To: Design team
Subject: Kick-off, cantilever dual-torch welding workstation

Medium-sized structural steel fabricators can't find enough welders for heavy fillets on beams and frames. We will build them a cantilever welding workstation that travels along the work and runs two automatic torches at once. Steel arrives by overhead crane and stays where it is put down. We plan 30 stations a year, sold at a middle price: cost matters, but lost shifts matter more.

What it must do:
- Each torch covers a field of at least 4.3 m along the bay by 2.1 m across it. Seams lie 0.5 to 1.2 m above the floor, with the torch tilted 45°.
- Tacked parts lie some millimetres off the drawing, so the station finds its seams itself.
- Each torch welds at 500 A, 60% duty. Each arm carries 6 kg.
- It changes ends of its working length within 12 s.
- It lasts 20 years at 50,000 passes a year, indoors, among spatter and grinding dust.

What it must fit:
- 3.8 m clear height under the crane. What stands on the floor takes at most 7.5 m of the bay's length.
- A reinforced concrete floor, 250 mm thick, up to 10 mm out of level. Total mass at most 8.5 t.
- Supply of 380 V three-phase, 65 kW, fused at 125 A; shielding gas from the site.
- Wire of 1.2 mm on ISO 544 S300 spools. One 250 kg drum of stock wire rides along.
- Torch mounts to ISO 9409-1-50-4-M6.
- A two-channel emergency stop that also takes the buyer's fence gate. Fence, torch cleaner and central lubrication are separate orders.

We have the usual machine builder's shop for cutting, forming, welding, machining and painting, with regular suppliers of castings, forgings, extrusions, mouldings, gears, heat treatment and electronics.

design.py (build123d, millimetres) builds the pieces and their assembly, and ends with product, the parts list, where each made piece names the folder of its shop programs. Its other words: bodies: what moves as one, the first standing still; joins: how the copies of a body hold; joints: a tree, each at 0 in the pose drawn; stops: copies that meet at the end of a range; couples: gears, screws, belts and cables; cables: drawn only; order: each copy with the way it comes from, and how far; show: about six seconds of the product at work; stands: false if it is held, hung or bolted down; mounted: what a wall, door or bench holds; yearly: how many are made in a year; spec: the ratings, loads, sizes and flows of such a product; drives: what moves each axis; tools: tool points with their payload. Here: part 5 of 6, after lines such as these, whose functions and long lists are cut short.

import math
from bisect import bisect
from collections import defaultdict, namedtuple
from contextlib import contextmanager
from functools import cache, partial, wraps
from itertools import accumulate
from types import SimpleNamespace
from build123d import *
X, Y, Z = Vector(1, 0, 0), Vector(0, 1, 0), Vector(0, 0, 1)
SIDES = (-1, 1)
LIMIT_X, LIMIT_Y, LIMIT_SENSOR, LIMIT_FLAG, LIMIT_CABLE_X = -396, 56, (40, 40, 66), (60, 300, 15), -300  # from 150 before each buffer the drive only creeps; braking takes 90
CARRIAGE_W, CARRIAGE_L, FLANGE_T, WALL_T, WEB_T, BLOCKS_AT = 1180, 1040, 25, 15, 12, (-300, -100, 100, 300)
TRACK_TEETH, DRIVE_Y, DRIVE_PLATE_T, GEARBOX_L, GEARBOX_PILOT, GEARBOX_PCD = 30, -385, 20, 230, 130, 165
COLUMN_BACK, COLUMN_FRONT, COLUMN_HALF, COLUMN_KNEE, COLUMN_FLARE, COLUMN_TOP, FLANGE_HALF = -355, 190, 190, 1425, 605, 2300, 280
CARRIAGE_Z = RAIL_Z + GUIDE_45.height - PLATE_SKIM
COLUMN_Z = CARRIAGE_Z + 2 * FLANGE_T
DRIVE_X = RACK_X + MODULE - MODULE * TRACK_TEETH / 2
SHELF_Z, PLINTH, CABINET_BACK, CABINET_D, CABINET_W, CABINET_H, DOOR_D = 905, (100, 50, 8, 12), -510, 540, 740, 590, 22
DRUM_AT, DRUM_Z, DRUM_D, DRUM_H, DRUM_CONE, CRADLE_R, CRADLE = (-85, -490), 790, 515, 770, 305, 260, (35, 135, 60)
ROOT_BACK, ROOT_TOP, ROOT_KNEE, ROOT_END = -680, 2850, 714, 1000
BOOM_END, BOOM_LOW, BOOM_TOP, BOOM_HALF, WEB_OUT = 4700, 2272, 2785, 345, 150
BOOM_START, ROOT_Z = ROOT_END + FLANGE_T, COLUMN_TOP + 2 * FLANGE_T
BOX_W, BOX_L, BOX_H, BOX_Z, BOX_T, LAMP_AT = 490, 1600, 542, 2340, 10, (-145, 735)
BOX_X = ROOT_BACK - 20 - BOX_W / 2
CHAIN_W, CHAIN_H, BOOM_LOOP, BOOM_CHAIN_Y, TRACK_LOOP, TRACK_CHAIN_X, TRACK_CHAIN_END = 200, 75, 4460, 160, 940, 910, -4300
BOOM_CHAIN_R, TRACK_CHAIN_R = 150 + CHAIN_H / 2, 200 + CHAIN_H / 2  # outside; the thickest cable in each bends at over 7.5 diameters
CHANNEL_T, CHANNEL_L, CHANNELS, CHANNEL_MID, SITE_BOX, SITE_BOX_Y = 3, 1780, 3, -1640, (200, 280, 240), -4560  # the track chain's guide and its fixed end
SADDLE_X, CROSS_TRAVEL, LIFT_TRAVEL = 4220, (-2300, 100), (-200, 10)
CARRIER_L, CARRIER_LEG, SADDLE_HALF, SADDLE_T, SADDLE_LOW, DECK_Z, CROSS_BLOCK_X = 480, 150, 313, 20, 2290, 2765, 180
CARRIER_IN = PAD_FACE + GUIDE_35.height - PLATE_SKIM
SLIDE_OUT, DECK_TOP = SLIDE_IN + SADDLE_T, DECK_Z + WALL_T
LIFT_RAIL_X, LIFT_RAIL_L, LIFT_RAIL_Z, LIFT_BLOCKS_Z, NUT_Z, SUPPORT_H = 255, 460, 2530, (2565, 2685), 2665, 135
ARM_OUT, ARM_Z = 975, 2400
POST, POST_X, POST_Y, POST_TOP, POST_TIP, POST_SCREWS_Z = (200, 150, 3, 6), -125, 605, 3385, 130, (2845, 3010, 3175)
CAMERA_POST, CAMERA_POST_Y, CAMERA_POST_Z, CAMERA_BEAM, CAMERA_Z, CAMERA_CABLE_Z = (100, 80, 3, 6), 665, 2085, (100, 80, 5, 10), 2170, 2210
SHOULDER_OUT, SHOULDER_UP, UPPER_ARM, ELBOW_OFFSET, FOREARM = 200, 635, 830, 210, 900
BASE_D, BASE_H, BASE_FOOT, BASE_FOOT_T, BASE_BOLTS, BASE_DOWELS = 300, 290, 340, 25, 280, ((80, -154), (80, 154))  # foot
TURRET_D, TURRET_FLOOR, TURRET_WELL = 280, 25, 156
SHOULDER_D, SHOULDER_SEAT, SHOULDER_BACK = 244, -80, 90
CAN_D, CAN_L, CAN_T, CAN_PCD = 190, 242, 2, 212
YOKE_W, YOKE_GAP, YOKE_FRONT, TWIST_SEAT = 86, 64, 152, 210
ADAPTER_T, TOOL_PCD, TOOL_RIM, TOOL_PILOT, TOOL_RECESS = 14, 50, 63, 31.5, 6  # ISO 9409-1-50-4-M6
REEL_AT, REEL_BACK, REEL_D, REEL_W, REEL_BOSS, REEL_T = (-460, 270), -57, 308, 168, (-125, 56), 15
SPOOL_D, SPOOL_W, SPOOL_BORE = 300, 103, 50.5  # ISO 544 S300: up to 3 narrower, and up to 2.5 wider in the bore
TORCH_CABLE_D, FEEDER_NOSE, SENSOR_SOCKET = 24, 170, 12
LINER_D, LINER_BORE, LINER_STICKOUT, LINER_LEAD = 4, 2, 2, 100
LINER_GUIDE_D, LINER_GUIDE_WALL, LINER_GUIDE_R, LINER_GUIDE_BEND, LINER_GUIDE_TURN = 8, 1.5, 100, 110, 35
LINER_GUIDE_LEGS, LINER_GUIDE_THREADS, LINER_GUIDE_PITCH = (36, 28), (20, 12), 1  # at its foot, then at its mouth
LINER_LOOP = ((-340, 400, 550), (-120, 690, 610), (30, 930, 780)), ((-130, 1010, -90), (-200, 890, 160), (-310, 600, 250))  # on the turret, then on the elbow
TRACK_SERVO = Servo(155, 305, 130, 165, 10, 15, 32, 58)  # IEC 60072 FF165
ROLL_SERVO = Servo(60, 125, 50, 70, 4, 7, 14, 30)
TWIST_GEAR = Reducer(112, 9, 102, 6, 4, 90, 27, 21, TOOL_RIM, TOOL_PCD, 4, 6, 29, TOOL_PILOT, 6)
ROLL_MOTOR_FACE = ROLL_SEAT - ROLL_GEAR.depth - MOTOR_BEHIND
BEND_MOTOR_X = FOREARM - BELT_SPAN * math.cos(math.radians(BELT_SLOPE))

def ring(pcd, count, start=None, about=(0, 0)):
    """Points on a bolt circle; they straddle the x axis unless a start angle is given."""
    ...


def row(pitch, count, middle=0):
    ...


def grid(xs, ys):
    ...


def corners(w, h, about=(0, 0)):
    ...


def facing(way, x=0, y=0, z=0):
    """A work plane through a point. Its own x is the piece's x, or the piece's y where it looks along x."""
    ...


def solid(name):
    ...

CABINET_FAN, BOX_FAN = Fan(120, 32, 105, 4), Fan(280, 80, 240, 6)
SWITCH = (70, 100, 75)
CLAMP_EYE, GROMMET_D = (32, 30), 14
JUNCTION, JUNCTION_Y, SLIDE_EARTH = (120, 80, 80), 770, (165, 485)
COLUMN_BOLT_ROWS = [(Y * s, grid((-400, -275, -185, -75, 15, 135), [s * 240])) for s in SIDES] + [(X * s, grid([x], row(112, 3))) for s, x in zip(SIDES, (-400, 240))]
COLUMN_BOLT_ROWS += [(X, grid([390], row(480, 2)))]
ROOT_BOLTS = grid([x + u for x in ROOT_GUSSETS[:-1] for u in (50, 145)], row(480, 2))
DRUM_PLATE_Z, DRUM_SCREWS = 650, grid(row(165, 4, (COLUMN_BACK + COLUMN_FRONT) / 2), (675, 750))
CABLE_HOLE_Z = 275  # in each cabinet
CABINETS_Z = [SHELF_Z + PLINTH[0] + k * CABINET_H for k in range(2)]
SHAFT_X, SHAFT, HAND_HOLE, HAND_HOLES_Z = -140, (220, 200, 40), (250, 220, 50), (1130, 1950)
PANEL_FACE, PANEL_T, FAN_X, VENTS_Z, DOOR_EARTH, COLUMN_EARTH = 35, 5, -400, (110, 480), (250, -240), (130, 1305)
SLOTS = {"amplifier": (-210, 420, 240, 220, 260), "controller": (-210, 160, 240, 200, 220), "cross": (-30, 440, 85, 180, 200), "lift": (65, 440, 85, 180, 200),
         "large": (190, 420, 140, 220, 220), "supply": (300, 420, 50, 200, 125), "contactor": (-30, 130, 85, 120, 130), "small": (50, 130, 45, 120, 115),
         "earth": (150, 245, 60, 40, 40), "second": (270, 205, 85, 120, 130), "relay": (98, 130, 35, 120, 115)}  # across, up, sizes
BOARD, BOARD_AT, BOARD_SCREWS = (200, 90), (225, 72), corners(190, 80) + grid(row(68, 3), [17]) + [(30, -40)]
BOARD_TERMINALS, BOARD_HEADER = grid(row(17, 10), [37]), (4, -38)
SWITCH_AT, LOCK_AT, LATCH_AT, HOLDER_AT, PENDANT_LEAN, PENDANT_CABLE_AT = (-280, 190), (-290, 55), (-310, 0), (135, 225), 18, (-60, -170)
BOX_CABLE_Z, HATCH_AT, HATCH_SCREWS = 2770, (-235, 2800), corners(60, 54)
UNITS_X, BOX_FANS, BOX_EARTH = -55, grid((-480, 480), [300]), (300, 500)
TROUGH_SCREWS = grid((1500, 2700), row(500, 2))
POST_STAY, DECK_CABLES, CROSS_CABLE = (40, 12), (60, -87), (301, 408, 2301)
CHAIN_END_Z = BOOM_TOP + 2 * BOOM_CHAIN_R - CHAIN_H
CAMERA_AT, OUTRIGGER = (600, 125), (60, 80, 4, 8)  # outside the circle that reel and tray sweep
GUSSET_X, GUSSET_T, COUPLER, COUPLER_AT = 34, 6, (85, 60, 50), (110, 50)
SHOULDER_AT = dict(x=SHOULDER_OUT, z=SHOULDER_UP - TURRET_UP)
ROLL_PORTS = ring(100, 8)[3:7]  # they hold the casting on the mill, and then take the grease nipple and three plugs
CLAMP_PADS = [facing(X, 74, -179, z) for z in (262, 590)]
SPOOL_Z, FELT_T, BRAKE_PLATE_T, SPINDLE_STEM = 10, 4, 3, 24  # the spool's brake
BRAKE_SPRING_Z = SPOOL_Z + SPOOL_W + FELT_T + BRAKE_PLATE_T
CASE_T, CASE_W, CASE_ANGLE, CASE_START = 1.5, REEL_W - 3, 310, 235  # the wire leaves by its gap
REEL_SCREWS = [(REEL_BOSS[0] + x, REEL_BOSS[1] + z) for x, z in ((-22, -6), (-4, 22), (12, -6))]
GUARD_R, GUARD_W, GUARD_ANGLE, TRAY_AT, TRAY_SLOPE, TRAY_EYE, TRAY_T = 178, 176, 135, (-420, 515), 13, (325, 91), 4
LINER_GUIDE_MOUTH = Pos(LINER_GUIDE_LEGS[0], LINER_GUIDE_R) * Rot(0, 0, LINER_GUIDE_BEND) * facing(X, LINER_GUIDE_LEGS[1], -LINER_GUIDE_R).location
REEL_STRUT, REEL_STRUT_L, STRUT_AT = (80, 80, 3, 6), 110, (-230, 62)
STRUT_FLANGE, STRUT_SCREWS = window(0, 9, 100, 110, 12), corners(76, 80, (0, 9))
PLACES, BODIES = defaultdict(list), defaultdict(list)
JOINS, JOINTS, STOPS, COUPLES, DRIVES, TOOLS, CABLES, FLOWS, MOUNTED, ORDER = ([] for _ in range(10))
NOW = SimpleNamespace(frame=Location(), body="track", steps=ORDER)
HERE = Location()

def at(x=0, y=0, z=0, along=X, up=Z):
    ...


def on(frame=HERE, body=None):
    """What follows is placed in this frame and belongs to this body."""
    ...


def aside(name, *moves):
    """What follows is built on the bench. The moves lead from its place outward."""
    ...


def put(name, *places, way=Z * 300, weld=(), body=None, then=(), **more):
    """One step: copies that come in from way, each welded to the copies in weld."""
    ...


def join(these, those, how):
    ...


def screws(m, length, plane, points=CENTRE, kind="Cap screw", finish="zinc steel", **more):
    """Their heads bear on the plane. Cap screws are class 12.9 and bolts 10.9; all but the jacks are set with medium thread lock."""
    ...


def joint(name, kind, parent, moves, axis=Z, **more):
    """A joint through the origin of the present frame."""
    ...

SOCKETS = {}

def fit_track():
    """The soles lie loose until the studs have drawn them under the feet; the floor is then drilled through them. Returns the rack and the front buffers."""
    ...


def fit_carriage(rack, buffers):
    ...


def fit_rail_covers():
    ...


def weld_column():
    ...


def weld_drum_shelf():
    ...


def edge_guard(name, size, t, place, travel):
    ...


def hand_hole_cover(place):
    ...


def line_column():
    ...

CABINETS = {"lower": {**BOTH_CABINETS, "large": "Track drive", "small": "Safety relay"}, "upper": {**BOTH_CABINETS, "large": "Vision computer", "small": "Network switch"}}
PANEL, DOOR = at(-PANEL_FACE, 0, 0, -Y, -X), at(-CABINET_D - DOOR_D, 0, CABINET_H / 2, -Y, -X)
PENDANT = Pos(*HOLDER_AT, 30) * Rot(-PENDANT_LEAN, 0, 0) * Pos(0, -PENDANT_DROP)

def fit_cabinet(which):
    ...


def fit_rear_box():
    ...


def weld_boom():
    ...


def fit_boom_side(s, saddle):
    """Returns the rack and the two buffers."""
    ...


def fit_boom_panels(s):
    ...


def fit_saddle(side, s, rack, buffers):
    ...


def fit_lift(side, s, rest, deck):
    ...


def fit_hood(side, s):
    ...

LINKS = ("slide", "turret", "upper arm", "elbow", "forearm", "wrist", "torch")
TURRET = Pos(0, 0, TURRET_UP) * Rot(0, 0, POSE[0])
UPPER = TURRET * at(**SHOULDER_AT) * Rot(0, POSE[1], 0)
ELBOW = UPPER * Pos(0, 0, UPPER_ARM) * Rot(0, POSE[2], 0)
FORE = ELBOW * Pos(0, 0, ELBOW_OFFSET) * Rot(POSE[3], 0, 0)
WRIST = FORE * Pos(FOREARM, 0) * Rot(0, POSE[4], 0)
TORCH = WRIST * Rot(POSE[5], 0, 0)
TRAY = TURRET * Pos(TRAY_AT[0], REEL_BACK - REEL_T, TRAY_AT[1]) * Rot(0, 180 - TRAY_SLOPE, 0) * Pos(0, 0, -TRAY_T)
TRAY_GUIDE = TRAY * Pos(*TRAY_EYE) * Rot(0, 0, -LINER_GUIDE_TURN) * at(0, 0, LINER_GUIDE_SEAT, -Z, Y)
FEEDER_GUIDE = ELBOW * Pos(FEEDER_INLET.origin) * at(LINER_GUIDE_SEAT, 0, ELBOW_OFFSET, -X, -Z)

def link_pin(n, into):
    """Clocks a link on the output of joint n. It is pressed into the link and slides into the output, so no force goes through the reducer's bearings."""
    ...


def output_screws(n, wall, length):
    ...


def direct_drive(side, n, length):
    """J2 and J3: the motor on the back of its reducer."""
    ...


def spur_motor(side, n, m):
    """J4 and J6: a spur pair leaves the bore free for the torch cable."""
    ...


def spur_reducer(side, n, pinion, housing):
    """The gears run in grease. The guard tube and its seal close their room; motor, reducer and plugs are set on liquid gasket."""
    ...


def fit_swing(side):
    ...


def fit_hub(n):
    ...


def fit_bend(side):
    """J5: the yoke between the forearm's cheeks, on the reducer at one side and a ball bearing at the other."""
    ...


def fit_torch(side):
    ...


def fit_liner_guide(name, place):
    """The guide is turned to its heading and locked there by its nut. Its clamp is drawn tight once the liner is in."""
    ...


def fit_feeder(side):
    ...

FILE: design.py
def fit_reel(side):
    with aside(f"{side} reel", X * -200):
        bracket = put("Reel bracket", facing(-Y, y=REEL_BACK))
        put("Reel tray", TURRET.inverse() * TRAY, way=Z * 150, weld=bracket)
        with on(facing(Y, STRUT_AT[0], REEL_BACK, STRUT_AT[1])):
            put("Strut flange", at(z=REEL_STRUT_L), way=Z * 30, weld=put("Reel strut", way=Z * 50, weld=bracket))
            put("Strut cover", at(z=REEL_STRUT_L + 6), way=Z * 30)
            screws(6, 8, facing(Z, z=REEL_STRUT_L + 9), STRUT_SCREWS, "Button screw", "blackened steel")
        with on(facing(Y, REEL_AT[0], REEL_BACK, REEL_AT[1])):
            put("Reel case", Rot(0, 0, CASE_START), way=Z * 200, weld=bracket)
            put("Reel guard", Pos(-22, 0) * Rot(0, 0, 8), way=Z * 200, weld=bracket)
            put("Reel spindle", way=Z * 200)
            put("Reel cap", facing(-Z, z=-REEL_T), way=Z * -30)
            screws(12, 45, facing(-Z, z=-REEL_T - 12))
        fit_liner_guide(f"{side} tray guide", TURRET.inverse() * TRAY_GUIDE)
        with on(TURRET.inverse() * TRAY * Pos(*TRAY_EYE, TRAY_T)):
            put("Wire eyelet", way=Z * 15)
    screws(10, 30, facing(-Y, y=REEL_BACK - REEL_T), REEL_SCREWS)
    with on(facing(Y, REEL_AT[0], REEL_BACK, REEL_AT[1])):
        with on(at(z=SPOOL_Z)):
            spool = put("Wire spool", way=Z * 200, body=f"{side} spool")
            with aside(f"{side} spool brake", Z * 80):
                shoe = put("Spool brake plate", at(z=SPOOL_W + FELT_T))
                brake = put("Spool brake washer", at(z=SPOOL_W), way=Z * -20)
                join(brake, shoe, "glue")
            joint(f"{side} spool", "hinge", NOW.body, f"{side} spool", holds_by=brake + spool)
        put("Spool brake spring", at(z=BRAKE_SPRING_Z), way=Z * 80)
        put("Reel lid", at(z=REEL_W), way=Z * 30)
        with on(at(z=REEL_W + 3)):
            put("Reel cap", way=Z * 30)
            screws(12, 35, facing(Z, z=12))


def fit_arm(side):
    link_body = lambda n: on(body=f"{side} {LINKS[n]}")
    with link_body(0):
        with aside(f"{side} arm base", Z * 350):
            fit_swing(side)
        screws(20, 50, facing(Z, z=BASE_FOOT_T + 1.5), corners(BASE_BOLTS, BASE_BOLTS))
    with link_body(1):
        with aside(f"{side} turret", Z * 50):
            link_pin(1, put("Turret", TURRET))
        output_screws(1, TURRET_FLOOR, 40)
        direct_drive(side, 2, 25)
        with on(TURRET * facing(Y, y=SHOULDER_BACK, **SHOULDER_AT).location):
            put("Shoulder motor can", way=Z * 200)
            screws(5, 12, facing(Z, z=CAN_T), ring(CAN_PCD, 4))
    with link_body(2):
        with aside(f"{side} upper arm", Vector(Plane(UPPER).y_dir) * -80):
            casting = put("Upper arm", UPPER)
            link_pin(2, casting)
            link_pin(3, casting)
        with on(UPPER):
            for pad in CLAMP_PADS:
                put("Cable clamp", pad, way=X * 50)
                screws(6, 12, pad.offset(4))
        fit_hub(2)
    with link_body(3), aside(f"{side} elbow", Vector(Plane(ELBOW).y_dir) * 100):
        housing = put("Elbow housing", ELBOW)
        with on(ELBOW * facing(-X, ROLL_MOTOR_FACE, 0, ELBOW_OFFSET).location):
            put("Grease nipple", Pos(*ROLL_PORTS[2], 6), way=Z * 20)
            screws(8, 10, facing(Z, z=3), ROLL_PORTS[:2] + ROLL_PORTS[3:], "Set screw")  # these plugs and the nipple seal in their threads, with sealant
        direct_drive(side, 3, 20)
        spur_reducer(side, 4, spur_motor(side, 4, ROLL_SERVO), housing)
    with link_body(2):
        fit_hub(3)
    with link_body(4):
        with aside(f"{side} forearm", Vector(Plane(FORE).x_dir) * 50):
            link_pin(4, put("Forearm", FORE))
        output_screws(4, 16, 25)
        fit_bend(side)
    with link_body(6):
        fit_torch(side)
    with link_body(3), on(ELBOW):
        fit_feeder(side)
    with link_body(1), on(TURRET):
        fit_reel(side)


# ---------------------------------------------------------------- the station, in the order of its assembly
HEADS_AT = {"near": -1, "far": 1}
ARM_BASE = at(0, ARM_OUT, ARM_Z, Y, -Z)


def fit_station():
    rack, buffers = fit_track()
    with on(body="carriage"):
        fit_carriage(rack, buffers)
    fit_rail_covers()
    with on(body="carriage"):
        with aside("column", Z * 700):
            weld_column()
        for out, bolts in COLUMN_BOLT_ROWS:
            screws(24, 50, facing(Z, z=COLUMN_Z), bolts, "Bolt", then=[out * 20])
        line_column()
        with aside("drum shelf", Z * 300):
            weld_drum_shelf()
        screws(12, 25, facing(-Y, y=-COLUMN_HALF - WEB_T), DRUM_SCREWS, finish="blackened steel")
        with aside("boom", Z * 100):
            weld_boom()
        screws(24, 50, facing(Z, z=ROOT_Z), ROOT_BOLTS, "Bolt")
        edge_guard("Head edge guard", SHAFT, 2 * FLANGE_T, at(SHAFT_X, 0, COLUMN_TOP), 600)
        hand_hole_cover(at(SHAFT_X, 0, ROOT_TOP))
        put("Cable trough", at(z=BOOM_TOP), way=Z * 100)
        screws(6, 12, facing(Z, z=BOOM_TOP + 2), TROUGH_SCREWS, "Button screw", "blackened steel")
        with on(at(BOX_X, 0, BOX_Z)):
            fit_rear_box()
        for which, z in zip(CABINETS, CABINETS_Z):
            with on(at(CABINET_BACK, 0, z)):
                fit_cabinet(which)
        join(put("Wire drum", at(*DRUM_AT, DRUM_Z), way=Z * 240), ["Drum shelf-1"], "rests")  # carried as stock: the torches feed from the spools
        for side, s in HEADS_AT.items():
            rack, buffers = fit_boom_side(s, f"{side} saddle")
            fit_boom_panels(s)
            with on(at(SADDLE_X, along=X * s), f"{side} saddle"):
                fit_lift(side, s, *fit_saddle(side, s, rack, buffers))
                with on(ARM_BASE):
                    fit_arm(side)
                fit_hood(side, s)


# ---------------------------------------------------------------- cables and hoses
Corner = namedtuple("Corner", "body at ease")
PANELS_AT = {which: at(CABINET_BACK, 0, z) * PANEL for which, z in zip(CABINETS, CABINETS_Z)}
PLUGS_USED, EARTH = defaultdict(int), "#7fb61e plastic"
PHASE_D, PHASES, RETURN_D = 17, ring(20, 3), 26  # single cores for drag chains: 70 mm2 and 185 mm2


def via(body, frame, *points, ease=100):
    return [Corner(body, (frame * Pos(*p)).position, ease) for p in points]


def cable(d, route, finish="black rubber"):
    """Straight from corner to corner, eased round each."""
    through = []
    for a, b in zip(route, route[1:]):
        length, way = (b.at - a.at).length, (b.at - a.at).normalized()
        share = length * (0.9 if a is route[0] or b is route[-1] else 0.5)
        start, end = min(a.ease, share) * (a is not route[0]), length - min(b.ease, share) * (b is not route[-1])
        through += [[body, [round(v, 1) for v in a.at + way * s], [round(v, 3) for v in way]] for body, s in [(a.body, start), (b.body, end)][:1 + (end - start > 2)]]
    CABLES.append({"d": d, "finish": finish, "through": through})


def bundle(route, places):
    """Routes that lie side by side round the one given."""
    ways = [(b.at - a.at).normalized() for a, b in zip(route, route[1:])]
    for place in places:
        strand = [route[0]._replace(at=Plane(route[0].at, z_dir=ways[0]).from_local_coords(place))]
        for corner, a, b in zip(route[1:], ways, ways[1:] + ways[-1:]):
            strand.append(corner._replace(at=strand[-1].at + a * ((corner.at - strand[-1].at).dot(a + b) / a.dot(a + b))))
        yield strand


def to_motor(axis, behind=False):
    body, frame, m = SOCKETS[axis]
    x, z, way = (0.38, 0.97, -Z) if behind else (0.49, 0.91, X)
    socket = Vector(x * m.square, 0.15 * m.square, -z * m.length)
    return via(body, frame, socket + way * 45, socket, ease=40)


def from_unit(which, slot):
    """From the next free plug of a cabinet unit, or from a place on the brake board."""
    PLUGS_USED[which, slot] += 1
    PLUGS_USED[which] += 1
    if slot in SLOTS:
        x, y, w, h, depth = SLOTS[slot]
        x, y, z = x + (w - 24) * (PLUGS_USED[which, slot] * 0.382 % 1 - 0.5), y - h / 2 + 20, depth + 12
    else:
        x, y, z = BOARD_AT[0] + slot[0], BOARD_AT[1] + slot[1], 11.6
    return via("carriage", PANELS_AT[which], (x, y, z), (x, y, 320 + PLUGS_USED[which]), ease=70)


def into_column(which, y, up, x):
    z = CABINETS_Z[list(CABINETS).index(which)] + CABLE_HOLE_Z + up
    return via("carriage", HERE, (CABINET_BACK - 270, y, z), (x, y, z))


def in_box(*points):
    return via("carriage", at(BOX_X, 0, BOX_Z), *points, ease=60)


def onto_door(which, y, *points):
    """Over the hinge, with slack for its swing."""
    door = at(CABINET_BACK, 0, CABINETS_Z[list(CABINETS).index(which)]) * DOOR
    return via("carriage", door, (325, y - math.copysign(380, y), -170)) + via(f"{which} door", door, (290, y, -45), *points)


def wire_cabinets():
    for which, z in zip(CABINETS, CABINETS_Z):
        lower = which == "lower"
        drives = ["amplifier", "cross", "lift"] + ["large"] * lower
        mains = [("second", slot) for slot in drives] + [("contactor", "supply"), ("contactor", "earth")]
        signals = [("supply", "controller"), ("supply", "small"), ("supply", "relay"), ("controller", BOARD_HEADER), ("controller", "small"), *zip(["controller"] + drives, drives)]
        signals += [("small", "relay")] if lower else [("supply", "large"), ("small", "large")]
        signals += [("relay", slot) for slot in ("controller", "contactor", "second", *drives)]  # the stop: ramp, both coils with their feedback, safe torque off
        signals += [("supply", "contactor"), ("contactor", "second"), ("second", BOARD_TERMINALS[0])]  # the brakes' 24 V
        brakes = list(zip(BOARD_TERMINALS[1:], ["amplifier"] * 6 + ["cross", "lift"] + ["large"] * lower))
        for d, pairs in ((22, [("contactor", "second")]), (10, mains), (5, signals + brakes)):
            for a, b in pairs:
                cable(d, from_unit(which, a) + from_unit(which, b)[::-1], EARTH if b == "earth" else "grey plastic")
        cable(4, from_unit(which, "supply") + via("carriage", at(CABINET_BACK + FAN_X, CABINET_W / 2 - 2 - CABINET_FAN.depth, z + VENTS_Z[0] + 55), (0, -50, 0), (0, 0, 0)))
        cable(5, from_unit(which, "earth") + onto_door(which, -190, (*DOOR_EARTH, -50), (*DOOR_EARTH, -14)), EARTH)
    between = into_column("lower", 48, -18, -222) + into_column("upper", 48, -18, -222)[::-1]
    for strand, (d, a, b) in zip(bundle(between, [(0, 0), *ring(33, 2)]), ((26, "contactor", "contactor"), (6, "small", "relay"), (6, "controller", "small"))):
        cable(d, from_unit("lower", a) + strand + from_unit("upper", b)[::-1])
    x, y = SWITCH_AT
    for phase in bundle(onto_door("lower", y - 25, (x + SWITCH[0] / 2, y - 25, -45)), PHASES):
        cable(PHASE_D, from_unit("lower", "contactor") + phase)
    cable(8, from_unit("lower", "controller") + onto_door("lower", PENDANT_CABLE_AT[1], (*PENDANT_CABLE_AT, -45), (*PENDANT_CABLE_AT, -10), (*PENDANT_CABLE_AT, 10), (*PENDANT_CABLE_AT, 60)) +
          via("lower door", at(CABINET_BACK, 0, CABINETS_Z[0]) * DOOR * PENDANT, (-195, -110, 22), (-145, -110, 22), ease=40), "grey plastic")  # 8 m long, coiled on the hooks
    cable(8, from_unit("lower", "earth") + into_column("lower", 62, 22, COLUMN_BACK - 90) + via("carriage", at(COLUMN_BACK, *COLUMN_EARTH), (-55, 0, 0), (-12, 0, 0)), EARTH)


def wire_rear_box():
    level, wall = BOX_CABLE_Z - BOX_Z - 28, BOX_W / 2 - BOX_T
    rise = lambda which, y, up, x, across: into_column(which, y, up, x) + via("carriage", HERE, (x, y, BOX_Z + level)) + in_box((400, across, level), (170, across, level))
    cable(17, from_unit("lower", "second") + rise("lower", -52, 22, -180, -45) + in_box((0, -110, 380), (0, -210, 380)))
    ends = [(17, "second", in_box((0, 110, 380), (0, 210, 380))), (8, "second", in_box((0, 0, 410), (0, 0, 345))), (5, "controller", in_box((-90, 0, 410), (-90, 0, 345))),
            (5, "controller", in_box((0, 100, 470), (*LAMP_AT, 470), (*LAMP_AT, BOX_H - 13))), (6, "earth", in_box((wall - 80, *BOX_EARTH), (wall - 6, *BOX_EARTH)))]
    ends += [(6, "second", in_box((wall - 60, 0.4 * y, z), (wall - 40, y - math.copysign(BOX_FAN.square / 2, y), z))) for y, z in BOX_FANS]
    ends += [(6, "small", in_box((-60, s * 110, 380), (-60, s * 210, 380))) for s in SIDES]
    for strand, (d, slot, end) in zip(bundle(rise("upper", -45, -18, -222, 0), [(0, 0), *ring(26, 8)]), ends):
        cable(d, from_unit("upper", slot) + strand + end, EARTH if slot == "earth" else "black rubber")
    for s in SIDES:  # each circuit's flow switch enables its power source
        cable(5, in_box((-150, s * 90, 345), (-150, s * 90, 460), (-150, s * 260, 460), (-150, s * 260, 405)), "grey plastic")


# In the track chain, side by side: the place in the column's bundle, and across and up in the chain
CHAIN_LINES = {"returns": [((14, -14), -70, 0), ((14, 14), -38, 0)], "phases": [((-10, -18), -10, 0), ((-8, 0), 11, 0), ((-10, 18), 32, 0)], "earth": [((-24, -8), 51, 0)],
               "safety": [((-24, 8), 72, 14)], "gas": [((2, -30), 66, -12), ((2, 30), 78, -12)]}


def track_lines(kind):
    """Routes from the column's foot through the chain to the site box."""
    low, loop = CHANNEL_T + CHAIN_H / 2, TRACK_LOOP + TRACK_CHAIN_R - CHAIN_H / 2
    high, ride, out = low + 2 * TRACK_CHAIN_R - CHAIN_H, partial(via, "carriage", HERE), COLUMN_Z + 110
    trunk = ride((-125, -20, 950), (-125, -20, out + 170), (-55, 0, out), (-55, 330, out), (520, 330, out), (700, 440, out))
    for place, across, up in CHAIN_LINES[kind]:
        x = TRACK_CHAIN_X + across
        yield (next(bundle(trunk, [place])) + ride((x, 640 - across / 2, high - up)) + ride((x, loop - up, high - up), (x, loop - up, low + up), ease=(high - low) / 2 - up) +
               via("track", HERE, (x, SITE_BOX_Y + SITE_BOX[1] / 2, low + up)))


def wire_track():
    """Mains, earth, the stop circuit, two welding returns and two gas hoses come through the chain. Returns the hoses' routes."""
    ride, out, (x, y) = partial(via, "carriage", HERE), COLUMN_Z + 110, SWITCH_AT
    inside = onto_door("lower", y + 25, (x + SWITCH[0] / 2, y + 25, -45))[::-1] + into_column("lower", -50, -20, -135)
    for phase, strand in zip(bundle(inside, PHASES), track_lines("phases")):
        cable(PHASE_D, phase + strand)
    cable(13, from_unit("lower", "earth") + into_column("lower", -20, -35, -110) + next(track_lines("earth")), EARTH)
    cable(10, from_unit("lower", "small") + into_column("lower", 18, -38, -100) + next(track_lines("safety")), "#e8c020 plastic")
    for s, strand in zip(SIDES, track_lines("returns")):
        cable(RETURN_D, in_box((-10, s * 260, 405), (-10, s * 260, 490), (130, s * 55, 450)) + ride((-125, s * 55, BOX_Z + 450), (-125, s * 55, 1150)) + strand)
    top = CARRIAGE_Z + FLANGE_T + DRIVE_PLATE_T + GEARBOX_L + TRACK_SERVO.length + 45
    cable(14, from_unit("lower", "large") + into_column("lower", 0, -35, -60) + ride((-60, 0, out + 170), (15, 40, out), (15, 280, out), (150, 300, 800), ease=60) +
          ride((215, 200, 900), (215, -200, top + 50), (DRIVE_X - 25, DRIVE_Y, top + 50), (DRIVE_X - 25, DRIVE_Y, top), ease=50))
    cable(5, from_unit("lower", "large") + into_column("lower", 42, 25, -190) +
          ride((-190, 42, 750), (LIMIT_CABLE_X, LIMIT_Y, out), (LIMIT_CABLE_X, LIMIT_Y, CARRIAGE_Z - 35), (LIMIT_X + LIMIT_SENSOR[0] / 2, LIMIT_Y, CARRIAGE_Z - 35), ease=30))
    return track_lines("gas")

def wire_boom(side, s, which, gas_from):
    """From the cabinet, the power source and the cooler to the head. The loop on the slide is the lift's slack."""
    x, z, low, high = -125 - 45 * s, 2575 + 45 * s, BOOM_TOP + CHAIN_H / 2, CHAIN_END_Z + CHAIN_H / 2
    loop, down = BOOM_LOOP + BOOM_CHAIN_R - CHAIN_H / 2, (SADDLE_X + POST_X + DECK_CABLES[0], POST_Y + DECK_CABLES[1])
    along = lambda body, *points, **more: via(body, HERE, *[(u, s * v, w) for u, v, w in points], **more)
    saddle, slide, box_z = f"{side} saddle", f"{side} slide", ARM_Z + FLANGE_T + JUNCTION[2] / 2
    trunk = (into_column(which, 0, 22, x) + along("carriage", (x, 0, z), (600, 50, z), (1280, 50, z), (1280, 50, low), (2000, 125, low)) +
             along(saddle, (loop, 125, low), (loop, 125, high), ease=(high - low) / 2) +
             along(saddle, (BOOM_LOOP - 170, 118, high), (down[0] - 20, 70, high), (down[0] - 20, 70, POST_TOP - 70), (*down, POST_TOP - 70), (*down, DECK_Z - 20)) +
             along(saddle, (SADDLE_X - 5, down[1], NUT_Z + 5)) + along(slide, (SADDLE_X + 140, 600, NUT_Z - 50), (SADDLE_X + 140, down[1], box_z + 20), (SADDLE_X, down[1], box_z), (SADDLE_X, JUNCTION_Y - JUNCTION[1] / 2, box_z)))
    power, signal, welding, lift, cross, flow, back, gas, camera, earth, feeder = bundle(trunk, [(-11, -6), (-14, 8), (10, 0), *grid([0], (-21, 21)), *corners(21, 36), *grid([20], (-11, 11))])
    cable(16, from_unit(which, "amplifier") + power)
    cable(12, from_unit(which, "amplifier") + signal)
    cable(6, from_unit("upper", "small") + (camera if which == "upper" else into_column("upper", 45, 25, x) + camera[2:]))
    cable(8, gas_from[::-1] + along("carriage", (-95, 50, 1150), (-95, 50, z)) + gas[3:], "blue plastic")
    cable(6, from_unit(which, "earth") + earth[:-3] + along(slide, *[(SADDLE_X + SLIDE_EARTH[0], SLIDE_EARTH[1] + v, ARM_Z + FLANGE_T + up) for v, up in ((250, 80), (0, 70), (0, 12))]), EARTH)
    cable(10, from_unit(which, "lift") + lift[:-6] + to_motor(f"{side} lift", True))
    for d, strand, u, v in ((19, welding, 40, 22), (6, feeder, -50, 38)):
        cable(d, in_box((u, s * 260, 405), (u, s * 260, 490), (130, s * v, 456), (-BOX_X, s * v, 456)) + strand[3:])
    for strand, v in ((flow, 40), (back, 60)):
        cable(8, in_box((50, s * v, 345), (50, s * v, 430), (-BOX_X, s * v, 430)) + strand[3:])
    u, v, w = SADDLE_X + CROSS_CABLE[0], *CROSS_CABLE[1:]
    cable(10, from_unit(which, "cross") + cross[:-6] + along(saddle, (down[0], down[1] - 20, DECK_TOP + 30), (u, v, DECK_TOP + 30), (u, v, w), (u, CARRIER_IN + 65, w), ease=32) + to_motor(f"{side} cross"))
    head, out, middle = partial(via, slide, at(SADDLE_X, along=X * s), ease=30), GUSSET_X + 30, CAMERA_POST_Y - CAMERA_POST[1] / 2 - COUPLER_AT[0]
    top = CAMERA_Z + COUPLER_AT[1] + COUPLER[1] / 2
    cable(6, along(slide, (SADDLE_X + 45, JUNCTION_Y - JUNCTION[1] / 2, box_z - 22), (SADDLE_X + 10, CAMERA_POST_Y, box_z - 22), (SADDLE_X, CAMERA_POST_Y, CAMERA_CABLE_Z), ease=25) +
          head((0, middle, CAMERA_CABLE_Z), (0, middle, top + 50), (out, middle, top + 50), (out, middle, top)))
    cable(6, head((out, middle - COUPLER[0] / 2, CAMERA_CABLE_Z), (out, 380, CAMERA_CABLE_Z - 10), (30, 280, CAMERA_Z + 5), (30, CAMERA_AT[1], CAMERA_Z + 5), (250, CAMERA_AT[1], CAMERA_Z + 5),
                  (CAMERA_AT[0] - 130, CAMERA_AT[1], CAMERA_CABLE_Z), (CAMERA_AT[0] - 50, CAMERA_AT[1], CAMERA_CABLE_Z)))


def through_guide(body, frame):
    """The liner's way from its seat, round a guide's bend and straight out of the clamp."""
    share = math.radians(LINER_GUIDE_BEND) / 5
    r = LINER_GUIDE_R / math.cos(share / 2)
    bend = [(LINER_GUIDE_LEGS[0] + r * math.sin(t), LINER_GUIDE_R - r * math.cos(t)) for t in row(share, 5, math.radians(LINER_GUIDE_BEND) / 2)]
    return via(body, frame, (-LINER_STICKOUT, 0), *bend, ease=r * math.sin(share / 2)) + via(body, frame * LINER_GUIDE_MOUTH, (0, 0, LINER_LEAD), ease=400)


def wire_arm(side, s):
    base = at(SADDLE_X, along=X * s) * ARM_BASE
    slide, turret, upper, elbow, fore, wrist, torch = (partial(via, f"{side} {name}", base * frame) for name, frame in zip(LINKS, (HERE, TURRET, UPPER, ELBOW, FORE, WRIST, TORCH)))
    box, level = JUNCTION_Y + JUNCTION[1] / 2 - ARM_OUT, -FLANGE_T - JUNCTION[2] / 2
    eye = CLAMP_PADS[0].from_local_coords((CLAMP_EYE[0], 0, CLAMP_EYE[1]))
    spine = (slide((box, 0, level), (0, 0, level)) + turret((0, 0, 170), (-90, -60, 215), (-40, -155, 60), (160, -150, 35), (342, -150, 225)) +
             upper((144, -150, 60), (eye.X, eye.Y, 180), (eye.X, eye.Y, 680), (150, -130, 790), ease=70) +
             elbow((305, -140, 105), (260, -140, 240), (130, -140, 220)))  # this loop is the slack for J3
    j2, j3, j4, j5, j6, feeder, gas, flow, back, sensor = bundle(spine, ring(28, 10))  # their common sleeve is left off
    through_roll = lambda z: elbow((355 + z, -140, 175), (305, -140, 290 + z), (195, -125, ELBOW_OFFSET + z)) + elbow((192, -13, ELBOW_OFFSET + z), ease=32) + fore((420, -13, z), ease=40)
    cable(8, slide((box, 40, level), (-40, 40, level), ease=40) + to_motor(f"{side} J1", True))
    cable(8, j2[:2] + turret((10, 0, 130), (190, 0, 205), (220, 50, 229), (220, 185, 229), ease=40) + to_motor(f"{side} J2")[1:])
    cable(8, j3[:-4] + upper((170, -40, 745)) + elbow((190, 175, 0)) + to_motor(f"{side} J3"))
    cable(8, j4[:-3] + elbow((240, -90, 10), (350, -30, 95), (300, 120, 100), (135, 130, 150)) + to_motor(f"{side} J4"))
    cable(8, j5[:-2] + through_roll(7) + fore((480, -22, 20)) + to_motor(f"{side} J5"))
    cable(8, j6[:-2] + through_roll(-7) + fore((520, -22, -10), (660, -22, -10), (740, -22, 75), (FOREARM, -22, 30)) + to_motor(f"{side} J6", True))
    for d, strand, x in ((19, spine, 30), (8, feeder, -45), (8, gas, 55), (8, flow, -20), (8, back, 0), (4, sensor, 70)):
        cable(d, strand[:-1] + elbow((x, -140, ELBOW_OFFSET), (x, -48, ELBOW_OFFSET)))
    cable(TORCH_CABLE_D, elbow((FEEDER_NOSE, 4, ELBOW_OFFSET)) + fore((400, 4, 0), (BEND_MOTOR_X + 50, 2, -12), (780, 2, 45)) + fore((FOREARM, 0, 0), ease=90) +  # its sag lets J5 straighten
          wrist((YOKE_FRONT + 40, 0, 0), ease=60) + torch((TWIST_SEAT + TWIST_GEAR.out + ADAPTER_T + SENSOR_SOCKET, 0, 0)))
    # The liner, polyamide 4 x 2 and 2930 long, is clamped at the mouth of each guide. Its loop is the slack for the whole range of J2 and J3.
    tray, inlet = through_guide(f"{side} turret", base * TRAY_GUIDE), through_guide(f"{side} elbow", base * FEEDER_GUIDE)
    cable(1.2, turret((REEL_AT[0] - 131, 19, REEL_AT[1] + 55)) + via(f"{side} turret", base * TRAY, (*TRAY_EYE, 60), ease=35) + tray[:1], "copper")
    cable(LINER_D, tray + turret(*LINER_LOOP[0], ease=400) + elbow(*LINER_LOOP[1], ease=400) + inlet[::-1], "#b9b9b9 plastic")


def wire_station():
    wire_cabinets()
    wire_rear_box()
    for (side, s), which, gas in zip(HEADS_AT.items(), CABINETS, wire_track()):
        wire_boom(side, s, which, gas)
        wire_arm(side, s)


fit_station()
wire_station()

if __name__ == "__main__":
    assembly = Compound(children=[
        *[place * solid("Sole plate") for place in PLACES["Sole plate"]],  # Sole plate
        *[place * solid("Track beam") for place in PLACES["Track beam"]],  # Track beam
        *[place * solid("Cross member") for place in PLACES["Cross member"]],  # Cross member
        *[place * solid("Rack seat") for place in PLACES["Rack seat"]],  # Rack seat
        *[place * solid("Limit flag") for place in PLACES["Limit flag"]],  # Limit flag
        *[place * solid("Track end plate") for place in PLACES["Track end plate"]],  # Track end plate
        *[place * solid("Rail seat") for place in PLACES["Rail seat"]],  # Rail seat
        *[place * solid("End block") for place in PLACES["End block"]],  # End block
        *[place * solid("Foot plate") for place in PLACES["Foot plate"]],  # Foot plate
        *[place * solid("Foot gusset") for place in PLACES["Foot gusset"]],  # Foot gusset
        *[place * solid("Bolt M20x35") for place in PLACES["Bolt M20x35"]],  # Bolt M20x35
        *[place * solid("Stud M24x130") for place in PLACES["Stud M24x130"]],  # Stud M24x130
        *[place * solid("Nut M24") for place in PLACES["Nut M24"]],  # Nut M24
        *[place * solid("Floor anchor") for place in PLACES["Floor anchor"]],  # Floor anchor
        *[place * solid("Track buffer") for place in PLACES["Track buffer"]],  # Track buffer
        *[place * solid("Track rail") for place in PLACES["Track rail"]],  # Track rail
        *[place * solid("Large guide block") for place in PLACES["Large guide block"]],  # Large guide block
        *[place * solid("Cap screw M12x40") for place in PLACES["Cap screw M12x40"]],  # Cap screw M12x40
        *[place * solid("Track rack") for place in PLACES["Track rack"]],  # Track rack
        *[place * solid("Cap screw M8x40") for place in PLACES["Cap screw M8x40"]],  # Cap screw M8x40
        *[place * solid("Carriage plate") for place in PLACES["Carriage plate"]],  # Carriage plate
        *[place * solid("Carriage rib") for place in PLACES["Carriage rib"]],  # Carriage rib
        *[place * solid("Carriage girder") for place in PLACES["Carriage girder"]],  # Carriage girder
        *[place * solid("Striker") for place in PLACES["Striker"]],  # Striker
        *[place * solid("Limit sensor") for place in PLACES["Limit sensor"]],  # Limit sensor
        *[place * solid("Cap screw M5x12") for place in PLACES["Cap screw M5x12"]],  # Cap screw M5x12
        *[place * solid("Cap screw M12x30") for place in PLACES["Cap screw M12x30"]],  # Cap screw M12x30
        *[place * solid("Drive plate") for place in PLACES["Drive plate"]],  # Drive plate
        *[place * solid("Track gearbox") for place in PLACES["Track gearbox"]],  # Track gearbox
        *[place * solid("Track gearbox output") for place in PLACES["Track gearbox output"]],  # Track gearbox output
        *[place * solid("Track gearbox input") for place in PLACES["Track gearbox input"]],  # Track gearbox input
        *[place * solid("Track pinion") for place in PLACES["Track pinion"]],  # Track pinion
        *[place * solid("Track pinion plate") for place in PLACES["Track pinion plate"]],  # Track pinion plate
        *[place * solid("Cap screw M16x30") for place in PLACES["Cap screw M16x30"]],  # Cap screw M16x30
        *[place * solid("Cap screw M10x30") for place in PLACES["Cap screw M10x30"]],  # Cap screw M10x30
        *[place * solid("Track motor stator") for place in PLACES["Track motor stator"]],  # Track motor stator
        *[place * solid("Track motor rotor") for place in PLACES["Track motor rotor"]],  # Track motor rotor
        *[place * solid("Track motor brake") for place in PLACES["Track motor brake"]],  # Track motor brake
        *[place * solid("Track motor encoder") for place in PLACES["Track motor encoder"]],  # Track motor encoder
        *[place * solid("Set screw M6x8") for place in PLACES["Set screw M6x8"]],  # Set screw M6x8
        *[place * solid("Chain arm") for place in PLACES["Chain arm"]],  # Chain arm
        *[place * solid("Cap screw M8x20") for place in PLACES["Cap screw M8x20"]],  # Cap screw M8x20
        *[place * solid("Chain channel") for place in PLACES["Chain channel"]],  # Chain channel
        *[place * solid("Channel lug") for place in PLACES["Channel lug"]],  # Channel lug
        *[place * solid("Chain stud") for place in PLACES["Chain stud"]],  # Chain stud
        *[place * solid("Small anchor") for place in PLACES["Small anchor"]],  # Small anchor
        *[place * solid("Site box") for place in PLACES["Site box"]],  # Site box
        *[place * solid("Emergency stop button") for place in PLACES["Emergency stop button"]],  # Emergency stop button
        *[place * solid("Track chain run") for place in PLACES["Track chain run"]],  # Track chain run
        *[place * solid("Track chain loop") for place in PLACES["Track chain loop"]],  # Track chain loop
        *[place * solid("Cap screw M6x12") for place in PLACES["Cap screw M6x12"]],  # Cap screw M6x12
        *[place * solid("Nut M6") for place in PLACES["Nut M6"]],  # Nut M6
        *[place * solid("Rail cover") for place in PLACES["Rail cover"]],  # Rail cover
        *[place * solid("Cover cap") for place in PLACES["Cover cap"]],  # Cover cap
        *[place * solid("Button screw M6x10") for place in PLACES["Button screw M6x10"]],  # Button screw M6x10
        *[place * solid("Column foot") for place in PLACES["Column foot"]],  # Column foot
        *[place * solid("Column far side") for place in PLACES["Column far side"]],  # Column far side
        *[place * solid("Column back") for place in PLACES["Column back"]],  # Column back
        *[place * solid("Column front") for place in PLACES["Column front"]],  # Column front
        *[place * solid("Column diaphragm") for place in PLACES["Column diaphragm"]],  # Column diaphragm
        *[place * solid("Cable tie bar") for place in PLACES["Cable tie bar"]],  # Cable tie bar
        *[place * solid("Column near side") for place in PLACES["Column near side"]],  # Column near side
        *[place * solid("Column head") for place in PLACES["Column head"]],  # Column head
        *[place * solid("Tall gusset") for place in PLACES["Tall gusset"]],  # Tall gusset
        *[place * solid("Column gusset") for place in PLACES["Column gusset"]],  # Column gusset
        *[place * solid("Toe gusset") for place in PLACES["Toe gusset"]],  # Toe gusset
        *[place * solid("Earth stud") for place in PLACES["Earth stud"]],  # Earth stud
        *[place * solid("Shelf brace") for place in PLACES["Shelf brace"]],  # Shelf brace
        *[place * solid("Brace flange") for place in PLACES["Brace flange"]],  # Brace flange
        *[place * solid("Cabinet shelf") for place in PLACES["Cabinet shelf"]],  # Cabinet shelf
        *[place * solid("Cabinet plinth") for place in PLACES["Cabinet plinth"]],  # Cabinet plinth
        *[place * solid("Bolt M24x50") for place in PLACES["Bolt M24x50"]],  # Bolt M24x50
        *[place * solid("Shaft edge guard") for place in PLACES["Shaft edge guard"]],  # Shaft edge guard
        *[place * solid("Back edge guard") for place in PLACES["Back edge guard"]],  # Back edge guard
        *[place * solid("Side edge guard") for place in PLACES["Side edge guard"]],  # Side edge guard
        *[place * solid("Hand hole cover") for place in PLACES["Hand hole cover"]],  # Hand hole cover
        *[place * solid("Button screw M6x12") for place in PLACES["Button screw M6x12"]],  # Button screw M6x12
        *[place * solid("Drum wall plate") for place in PLACES["Drum wall plate"]],  # Drum wall plate
        *[place * solid("Drum bracket") for place in PLACES["Drum bracket"]],  # Drum bracket
        *[place * solid("Drum shelf") for place in PLACES["Drum shelf"]],  # Drum shelf
        *[place * solid("Cradle foot ring") for place in PLACES["Cradle foot ring"]],  # Cradle foot ring
        *[place * solid("Cradle post") for place in PLACES["Cradle post"]],  # Cradle post
        *[place * solid("Cradle top ring") for place in PLACES["Cradle top ring"]],  # Cradle top ring
        *[place * solid("Cap screw M12x25") for place in PLACES["Cap screw M12x25"]],  # Cap screw M12x25
        *[place * solid("Boom bottom flange") for place in PLACES["Boom bottom flange"]],  # Boom bottom flange
        *[place * solid("Boom diaphragm") for place in PLACES["Boom diaphragm"]],  # Boom diaphragm
        *[place * solid("Boom web") for place in PLACES["Boom web"]],  # Boom web
        *[place * solid("Boom top flange") for place in PLACES["Boom top flange"]],  # Boom top flange
        *[place * solid("Boom tip plate") for place in PLACES["Boom tip plate"]],  # Boom tip plate
        *[place * solid("Boom joint plate") for place in PLACES["Boom joint plate"]],  # Boom joint plate
        *[place * solid("Root side") for place in PLACES["Root side"]],  # Root side
        *[place * solid("Root floor") for place in PLACES["Root floor"]],  # Root floor
        *[place * solid("Root flange") for place in PLACES["Root flange"]],  # Root flange
        *[place * solid("Root top") for place in PLACES["Root top"]],  # Root top
        *[place * solid("Root back") for place in PLACES["Root back"]],  # Root back
        *[place * solid("Box ledge") for place in PLACES["Box ledge"]],  # Box ledge
        *[place * solid("Boom pad") for place in PLACES["Boom pad"]],  # Boom pad
        *[place * solid("Boom rack pad") for place in PLACES["Boom rack pad"]],  # Boom rack pad
        *[place * solid("Panel stay") for place in PLACES["Panel stay"]],  # Panel stay
        *[place * solid("Boom stop") for place in PLACES["Boom stop"]],  # Boom stop
        *[place * solid("Head edge guard") for place in PLACES["Head edge guard"]],  # Head edge guard
        *[place * solid("Cable trough") for place in PLACES["Cable trough"]],  # Cable trough
        *[place * solid("Rear box shell") for place in PLACES["Rear box shell"]],  # Rear box shell
        *[place * solid("Rear box front") for place in PLACES["Rear box front"]],  # Rear box front
        *[place * solid("Rear box end") for place in PLACES["Rear box end"]],  # Rear box end
        *[place * solid("Lifting lug") for place in PLACES["Lifting lug"]],  # Lifting lug
        *[place * solid("Cap screw M6x10") for place in PLACES["Cap screw M6x10"]],  # Cap screw M6x10
        *[place * solid("Box edge guard") for place in PLACES["Box edge guard"]],  # Box edge guard
        *[place * solid("Rear box fan") for place in PLACES["Rear box fan"]],  # Rear box fan
        *[place * solid("Cap screw M6x20") for place in PLACES["Cap screw M6x20"]],  # Cap screw M6x20
        *[place * solid("Welding power source") for place in PLACES["Welding power source"]],  # Welding power source
        *[place * solid("Torch cooler") for place in PLACES["Torch cooler"]],  # Torch cooler
        *[place * solid("Rear box lid") for place in PLACES["Rear box lid"]],  # Rear box lid
        *[place * solid("Signal lamp") for place in PLACES["Signal lamp"]],  # Signal lamp
        *[place * solid("Panel nut") for place in PLACES["Panel nut"]],  # Panel nut
        *[place * solid("Button screw M4x12") for place in PLACES["Button screw M4x12"]],  # Button screw M4x12
        *[place * solid("Air filter") for place in PLACES["Air filter"]],  # Air filter
        *[place * solid("Rear box panel") for place in PLACES["Rear box panel"]],  # Rear box panel
        *[place * solid("Button screw M5x8") for place in PLACES["Button screw M5x8"]],  # Button screw M5x8
        *[place * solid("Cabinet shell") for place in PLACES["Cabinet shell"]],  # Cabinet shell
        *[place * solid("Cabinet deck") for place in PLACES["Cabinet deck"]],  # Cabinet deck
        *[place * solid("Mounting panel") for place in PLACES["Mounting panel"]],  # Mounting panel
        *[place * solid("Lock keeper") for place in PLACES["Lock keeper"]],  # Lock keeper
        *[place * solid("Hinge pin half") for place in PLACES["Hinge pin half"]],  # Hinge pin half
        *[place * solid("Corner clip") for place in PLACES["Corner clip"]],  # Corner clip
        *[place * solid("Label frame") for place in PLACES["Label frame"]],  # Label frame
        *[place * solid("Cap screw M8x12") for place in PLACES["Cap screw M8x12"]],  # Cap screw M8x12
        *[place * solid("Cable entry") for place in PLACES["Cable entry"]],  # Cable entry
        *[place * solid("Six-axis amplifier") for place in PLACES["Six-axis amplifier"]],  # Six-axis amplifier
        *[place * solid("Robot controller") for place in PLACES["Robot controller"]],  # Robot controller
        *[place * solid("Axis drive") for place in PLACES["Axis drive"]],  # Axis drive
        *[place * solid("Power supply") for place in PLACES["Power supply"]],  # Power supply
        *[place * solid("Contactor") for place in PLACES["Contactor"]],  # Contactor
        *[place * solid("Safety output relay") for place in PLACES["Safety output relay"]],  # Safety output relay
        *[place * solid("Earth terminal") for place in PLACES["Earth terminal"]],  # Earth terminal
        *[place * solid("Track drive") for place in PLACES["Track drive"]],  # Track drive
        *[place * solid("Safety relay") for place in PLACES["Safety relay"]],  # Safety relay
        *[place * solid("Cap screw M5x10") for place in PLACES["Cap screw M5x10"]],  # Cap screw M5x10
        *[place * solid("Standoff") for place in PLACES["Standoff"]],  # Standoff
        *[place * solid("Brake board") for place in PLACES["Brake board"]],  # Brake board
        *[place * solid("Cap screw M3x6") for place in PLACES["Cap screw M3x6"]],  # Cap screw M3x6
        *[place * solid("Cabinet fan") for place in PLACES["Cabinet fan"]],  # Cabinet fan
        *[place * solid("Cap screw M4x12") for place in PLACES["Cap screw M4x12"]],  # Cap screw M4x12
        *[place * solid("Lower door") for place in PLACES["Lower door"]],  # Lower door
        *[place * solid("Hinge socket half") for place in PLACES["Hinge socket half"]],  # Hinge socket half
        *[place * solid("Pendant cheek") for place in PLACES["Pendant cheek"]],  # Pendant cheek
        *[place * solid("Pendant holder") for place in PLACES["Pendant holder"]],  # Pendant holder
        *[place * solid("Cable hook") for place in PLACES["Cable hook"]],  # Cable hook
        *[place * solid("Hook bar") for place in PLACES["Hook bar"]],  # Hook bar
        *[place * solid("Main switch handle") for place in PLACES["Main switch handle"]],  # Main switch handle
        *[place * solid("Main switch") for place in PLACES["Main switch"]],  # Main switch
        *[place * solid("Cable grommet 8") for place in PLACES["Cable grommet 8"]],  # Cable grommet 8
        *[place * solid("Teach pendant") for place in PLACES["Teach pendant"]],  # Teach pendant
        *[place * solid("Door lock") for place in PLACES["Door lock"]],  # Door lock
        *[place * solid("Lock tongue") for place in PLACES["Lock tongue"]],  # Lock tongue
        *[place * solid("Button screw M8x16") for place in PLACES["Button screw M8x16"]],  # Button screw M8x16
        *[place * solid("Nut M8") for place in PLACES["Nut M8"]],  # Nut M8
        *[place * solid("Vision computer") for place in PLACES["Vision computer"]],  # Vision computer
        *[place * solid("Network switch") for place in PLACES["Network switch"]],  # Network switch
        *[place * solid("Upper door") for place in PLACES["Upper door"]],  # Upper door
        *[place * solid("Door latch") for place in PLACES["Door latch"]],  # Door latch
        *[place * solid("Wire drum") for place in PLACES["Wire drum"]],  # Wire drum
        *[place * solid("Root hatch") for place in PLACES["Root hatch"]],  # Root hatch
        *[place * solid("Cap screw M6x16") for place in PLACES["Cap screw M6x16"]],  # Cap screw M6x16
        *[place * solid("Boom rail") for place in PLACES["Boom rail"]],  # Boom rail
        *[place * solid("Small guide block") for place in PLACES["Small guide block"]],  # Small guide block
        *[place * solid("Cap screw M8x30") for place in PLACES["Cap screw M8x30"]],  # Cap screw M8x30
        *[place * solid("Boom rack") for place in PLACES["Boom rack"]],  # Boom rack
        *[place * solid("Buffer") for place in PLACES["Buffer"]],  # Buffer
        *[place * solid("Long boom panel") for place in PLACES["Long boom panel"]],  # Long boom panel
        *[place * solid("Short boom panel") for place in PLACES["Short boom panel"]],  # Short boom panel
        *[place * solid("Panel mullion") for place in PLACES["Panel mullion"]],  # Panel mullion
        *[place * solid("Saddle plate") for place in PLACES["Saddle plate"]],  # Saddle plate
        *[place * solid("Lower carrier") for place in PLACES["Lower carrier"]],  # Lower carrier
        *[place * solid("Upper carrier") for place in PLACES["Upper carrier"]],  # Upper carrier
        *[place * solid("Cross drive bracket") for place in PLACES["Cross drive bracket"]],  # Cross drive bracket
        *[place * solid("Saddle deck") for place in PLACES["Saddle deck"]],  # Saddle deck
        *[place * solid("Deck cheek") for place in PLACES["Deck cheek"]],  # Deck cheek
        *[place * solid("Lift stop") for place in PLACES["Lift stop"]],  # Lift stop
        *[place * solid("Post stay") for place in PLACES["Post stay"]],  # Post stay
        *[place * solid("Cross gearbox") for place in PLACES["Cross gearbox"]],  # Cross gearbox
        *[place * solid("Cross gearbox output") for place in PLACES["Cross gearbox output"]],  # Cross gearbox output
        *[place * solid("Cross gearbox input") for place in PLACES["Cross gearbox input"]],  # Cross gearbox input
        *[place * solid("Cap screw M8x25") for place in PLACES["Cap screw M8x25"]],  # Cap screw M8x25
        *[place * solid("Cross pinion") for place in PLACES["Cross pinion"]],  # Cross pinion
        *[place * solid("Cross pinion plate") for place in PLACES["Cross pinion plate"]],  # Cross pinion plate
        *[place * solid("Axis motor stator") for place in PLACES["Axis motor stator"]],  # Axis motor stator
        *[place * solid("Axis motor rotor") for place in PLACES["Axis motor rotor"]],  # Axis motor rotor
        *[place * solid("Axis motor brake") for place in PLACES["Axis motor brake"]],  # Axis motor brake
        *[place * solid("Axis motor encoder") for place in PLACES["Axis motor encoder"]],  # Axis motor encoder
        *[place * solid("Lift rail") for place in PLACES["Lift rail"]],  # Lift rail
        *[place * solid("Lift slide") for place in PLACES["Lift slide"]],  # Lift slide
        *[place * solid("Arm plate") for place in PLACES["Arm plate"]],  # Arm plate
        *[place * solid("Lift cheek") for place in PLACES["Lift cheek"]],  # Lift cheek
        *[place * solid("Nut bracket") for place in PLACES["Nut bracket"]],  # Nut bracket
        *[place * solid("Camera post") for place in PLACES["Camera post"]],  # Camera post
        *[place * solid("Camera beam") for place in PLACES["Camera beam"]],  # Camera beam
        *[place * solid("Camera outrigger") for place in PLACES["Camera outrigger"]],  # Camera outrigger
        *[place * solid("Camera gusset") for place in PLACES["Camera gusset"]],  # Camera gusset
        *[place * solid("Camera coupler box") for place in PLACES["Camera coupler box"]],  # Camera coupler box
        *[place * solid("Cable grommet 6") for place in PLACES["Cable grommet 6"]],  # Cable grommet 6
        *[place * solid("Arm connector box") for place in PLACES["Arm connector box"]],  # Arm connector box
        *[place * solid("Vision camera") for place in PLACES["Vision camera"]],  # Vision camera
        *[place * solid("Lift bearing support") for place in PLACES["Lift bearing support"]],  # Lift bearing support
        *[place * solid("Lift ball screw") for place in PLACES["Lift ball screw"]],  # Lift ball screw
        *[place * solid("Lift ball nut") for place in PLACES["Lift ball nut"]],  # Lift ball nut
        *[place * solid("Lift coupling") for place in PLACES["Lift coupling"]],  # Lift coupling
        *[place * solid("Arm base") for place in PLACES["Arm base"]],  # Arm base
        *[place * solid("Dowel 10x24") for place in PLACES["Dowel 10x24"]],  # Dowel 10x24
        *[place * solid("Diamond pin 10x24") for place in PLACES["Diamond pin 10x24"]],  # Diamond pin 10x24
        *[place * solid("Swing reducer case") for place in PLACES["Swing reducer case"]],  # Swing reducer case
        *[place * solid("Swing reducer output") for place in PLACES["Swing reducer output"]],  # Swing reducer output
        *[place * solid("Swing reducer input") for place in PLACES["Swing reducer input"]],  # Swing reducer input
        *[place * solid("Dowel 6x16") for place in PLACES["Dowel 6x16"]],  # Dowel 6x16
        *[place * solid("Diamond pin 6x16") for place in PLACES["Diamond pin 6x16"]],  # Diamond pin 6x16
        *[place * solid("Cap screw M10x40") for place in PLACES["Cap screw M10x40"]],  # Cap screw M10x40
        *[place * solid("Swing motor plate") for place in PLACES["Swing motor plate"]],  # Swing motor plate
        *[place * solid("Cap screw M20x50") for place in PLACES["Cap screw M20x50"]],  # Cap screw M20x50
        *[place * solid("Turret") for place in PLACES["Turret"]],  # Turret
        *[place * solid("Shoulder reducer case") for place in PLACES["Shoulder reducer case"]],  # Shoulder reducer case
        *[place * solid("Shoulder reducer output") for place in PLACES["Shoulder reducer output"]],  # Shoulder reducer output
        *[place * solid("Shoulder reducer input") for place in PLACES["Shoulder reducer input"]],  # Shoulder reducer input
        *[place * solid("Shoulder motor stator") for place in PLACES["Shoulder motor stator"]],  # Shoulder motor stator
        *[place * solid("Shoulder motor rotor") for place in PLACES["Shoulder motor rotor"]],  # Shoulder motor rotor
        *[place * solid("Shoulder motor brake") for place in PLACES["Shoulder motor brake"]],  # Shoulder motor brake
        *[place * solid("Shoulder motor encoder") for place in PLACES["Shoulder motor encoder"]],  # Shoulder motor encoder
        *[place * solid("Shoulder motor can") for place in PLACES["Shoulder motor can"]],  # Shoulder motor can
        *[place * solid("Upper arm") for place in PLACES["Upper arm"]],  # Upper arm
        *[place * solid("Cable clamp") for place in PLACES["Cable clamp"]],  # Cable clamp
        *[place * solid("Shoulder clamp ring") for place in PLACES["Shoulder clamp ring"]],  # Shoulder clamp ring
        *[place * solid("Cap screw M12x45") for place in PLACES["Cap screw M12x45"]],  # Cap screw M12x45
        *[place * solid("Shoulder cap") for place in PLACES["Shoulder cap"]],  # Shoulder cap
        *[place * solid("Button screw M4x10") for place in PLACES["Button screw M4x10"]],  # Button screw M4x10
        *[place * solid("Elbow housing") for place in PLACES["Elbow housing"]],  # Elbow housing
        *[place * solid("Grease nipple") for place in PLACES["Grease nipple"]],  # Grease nipple
        *[place * solid("Set screw M8x10") for place in PLACES["Set screw M8x10"]],  # Set screw M8x10
        *[place * solid("Elbow reducer case") for place in PLACES["Elbow reducer case"]],  # Elbow reducer case
        *[place * solid("Elbow reducer output") for place in PLACES["Elbow reducer output"]],  # Elbow reducer output
        *[place * solid("Elbow reducer input") for place in PLACES["Elbow reducer input"]],  # Elbow reducer input
        *[place * solid("Roll motor stator") for place in PLACES["Roll motor stator"]],  # Roll motor stator
        *[place * solid("Roll motor rotor") for place in PLACES["Roll motor rotor"]],  # Roll motor rotor
        *[place * solid("Roll motor brake") for place in PLACES["Roll motor brake"]],  # Roll motor brake
        *[place * solid("Roll motor encoder") for place in PLACES["Roll motor encoder"]],  # Roll motor encoder
        *[place * solid("Wrist pinion") for place in PLACES["Wrist pinion"]],  # Wrist pinion
        *[place * solid("Cap screw M4x16") for place in PLACES["Cap screw M4x16"]],  # Cap screw M4x16
        *[place * solid("Roll reducer case") for place in PLACES["Roll reducer case"]],  # Roll reducer case
        *[place * solid("Roll reducer output") for place in PLACES["Roll reducer output"]],  # Roll reducer output
        *[place * solid("Roll reducer input") for place in PLACES["Roll reducer input"]],  # Roll reducer input
        *[place * solid("Roll reducer seal") for place in PLACES["Roll reducer seal"]],  # Roll reducer seal
        *[place * solid("Roll wheel") for place in PLACES["Roll wheel"]],  # Roll wheel
        *[place * solid("Cap screw M6x25") for place in PLACES["Cap screw M6x25"]],  # Cap screw M6x25
        *[place * solid("Roll guard tube") for place in PLACES["Roll guard tube"]],  # Roll guard tube
        *[place * solid("Elbow clamp ring") for place in PLACES["Elbow clamp ring"]],  # Elbow clamp ring
        *[place * solid("Cap screw M10x45") for place in PLACES["Cap screw M10x45"]],  # Cap screw M10x45
        *[place * solid("Elbow cap") for place in PLACES["Elbow cap"]],  # Elbow cap
        *[place * solid("Forearm") for place in PLACES["Forearm"]],  # Forearm
        *[place * solid("Wrist yoke") for place in PLACES["Wrist yoke"]],  # Wrist yoke
        *[place * solid("Wrist gear case") for place in PLACES["Wrist gear case"]],  # Wrist gear case
        *[place * solid("Button screw M6x8") for place in PLACES["Button screw M6x8"]],  # Button screw M6x8
        *[place * solid("Wrist motor stator") for place in PLACES["Wrist motor stator"]],  # Wrist motor stator
        *[place * solid("Wrist motor rotor") for place in PLACES["Wrist motor rotor"]],  # Wrist motor rotor
        *[place * solid("Wrist motor brake") for place in PLACES["Wrist motor brake"]],  # Wrist motor brake
        *[place * solid("Wrist motor encoder") for place in PLACES["Wrist motor encoder"]],  # Wrist motor encoder
        *[place * solid("Cap screw M4x40") for place in PLACES["Cap screw M4x40"]],  # Cap screw M4x40
        *[place * solid("Twist reducer case") for place in PLACES["Twist reducer case"]],  # Twist reducer case
        *[place * solid("Twist reducer output") for place in PLACES["Twist reducer output"]],  # Twist reducer output
        *[place * solid("Twist reducer input") for place in PLACES["Twist reducer input"]],  # Twist reducer input
        *[place * solid("Twist reducer seal") for place in PLACES["Twist reducer seal"]],  # Twist reducer seal
        *[place * solid("Wrist wheel") for place in PLACES["Wrist wheel"]],  # Wrist wheel
        *[place * solid("Cap screw M3x12") for place in PLACES["Cap screw M3x12"]],  # Cap screw M3x12
        *[place * solid("Twist guard tube") for place in PLACES["Twist guard tube"]],  # Twist guard tube
        *[place * solid("Bend reducer case") for place in PLACES["Bend reducer case"]],  # Bend reducer case
        *[place * solid("Bend reducer output") for place in PLACES["Bend reducer output"]],  # Bend reducer output
        *[place * solid("Bend reducer input") for place in PLACES["Bend reducer input"]],  # Bend reducer input
        *[place * solid("Diamond pin 4x12") for place in PLACES["Diamond pin 4x12"]],  # Diamond pin 4x12
        *[place * solid("Cap screw M4x20") for place in PLACES["Cap screw M4x20"]],  # Cap screw M4x20
        *[place * solid("Wrist bearing cap") for place in PLACES["Wrist bearing cap"]],  # Wrist bearing cap
        *[place * solid("Wrist bearing inner ring") for place in PLACES["Wrist bearing inner ring"]],  # Wrist bearing inner ring
        *[place * solid("Wrist bearing outer ring") for place in PLACES["Wrist bearing outer ring"]],  # Wrist bearing outer ring
        *[place * solid("Bend motor plate") for place in PLACES["Bend motor plate"]],  # Bend motor plate
        *[place * solid("Belt pulley bore 14") for place in PLACES["Belt pulley bore 14"]],  # Belt pulley bore 14
        *[place * solid("Wrist belt") for place in PLACES["Wrist belt"]],  # Wrist belt
        *[place * solid("Harness cover") for place in PLACES["Harness cover"]],  # Harness cover
        *[place * solid("Belt cover") for place in PLACES["Belt cover"]],  # Belt cover
        *[place * solid("Torch adapter") for place in PLACES["Torch adapter"]],  # Torch adapter
        *[place * solid("Collision sensor") for place in PLACES["Collision sensor"]],  # Collision sensor
        *[place * solid("Torch neck") for place in PLACES["Torch neck"]],  # Torch neck
        *[place * solid("Set screw M6x12") for place in PLACES["Set screw M6x12"]],  # Set screw M6x12
        *[place * solid("Contact tip") for place in PLACES["Contact tip"]],  # Contact tip
        *[place * solid("Gas nozzle") for place in PLACES["Gas nozzle"]],  # Gas nozzle
        *[place * solid("Feeder bracket") for place in PLACES["Feeder bracket"]],  # Feeder bracket
        *[place * solid("Wire feeder") for place in PLACES["Wire feeder"]],  # Wire feeder
        *[place * solid("Liner guide") for place in PLACES["Liner guide"]],  # Liner guide
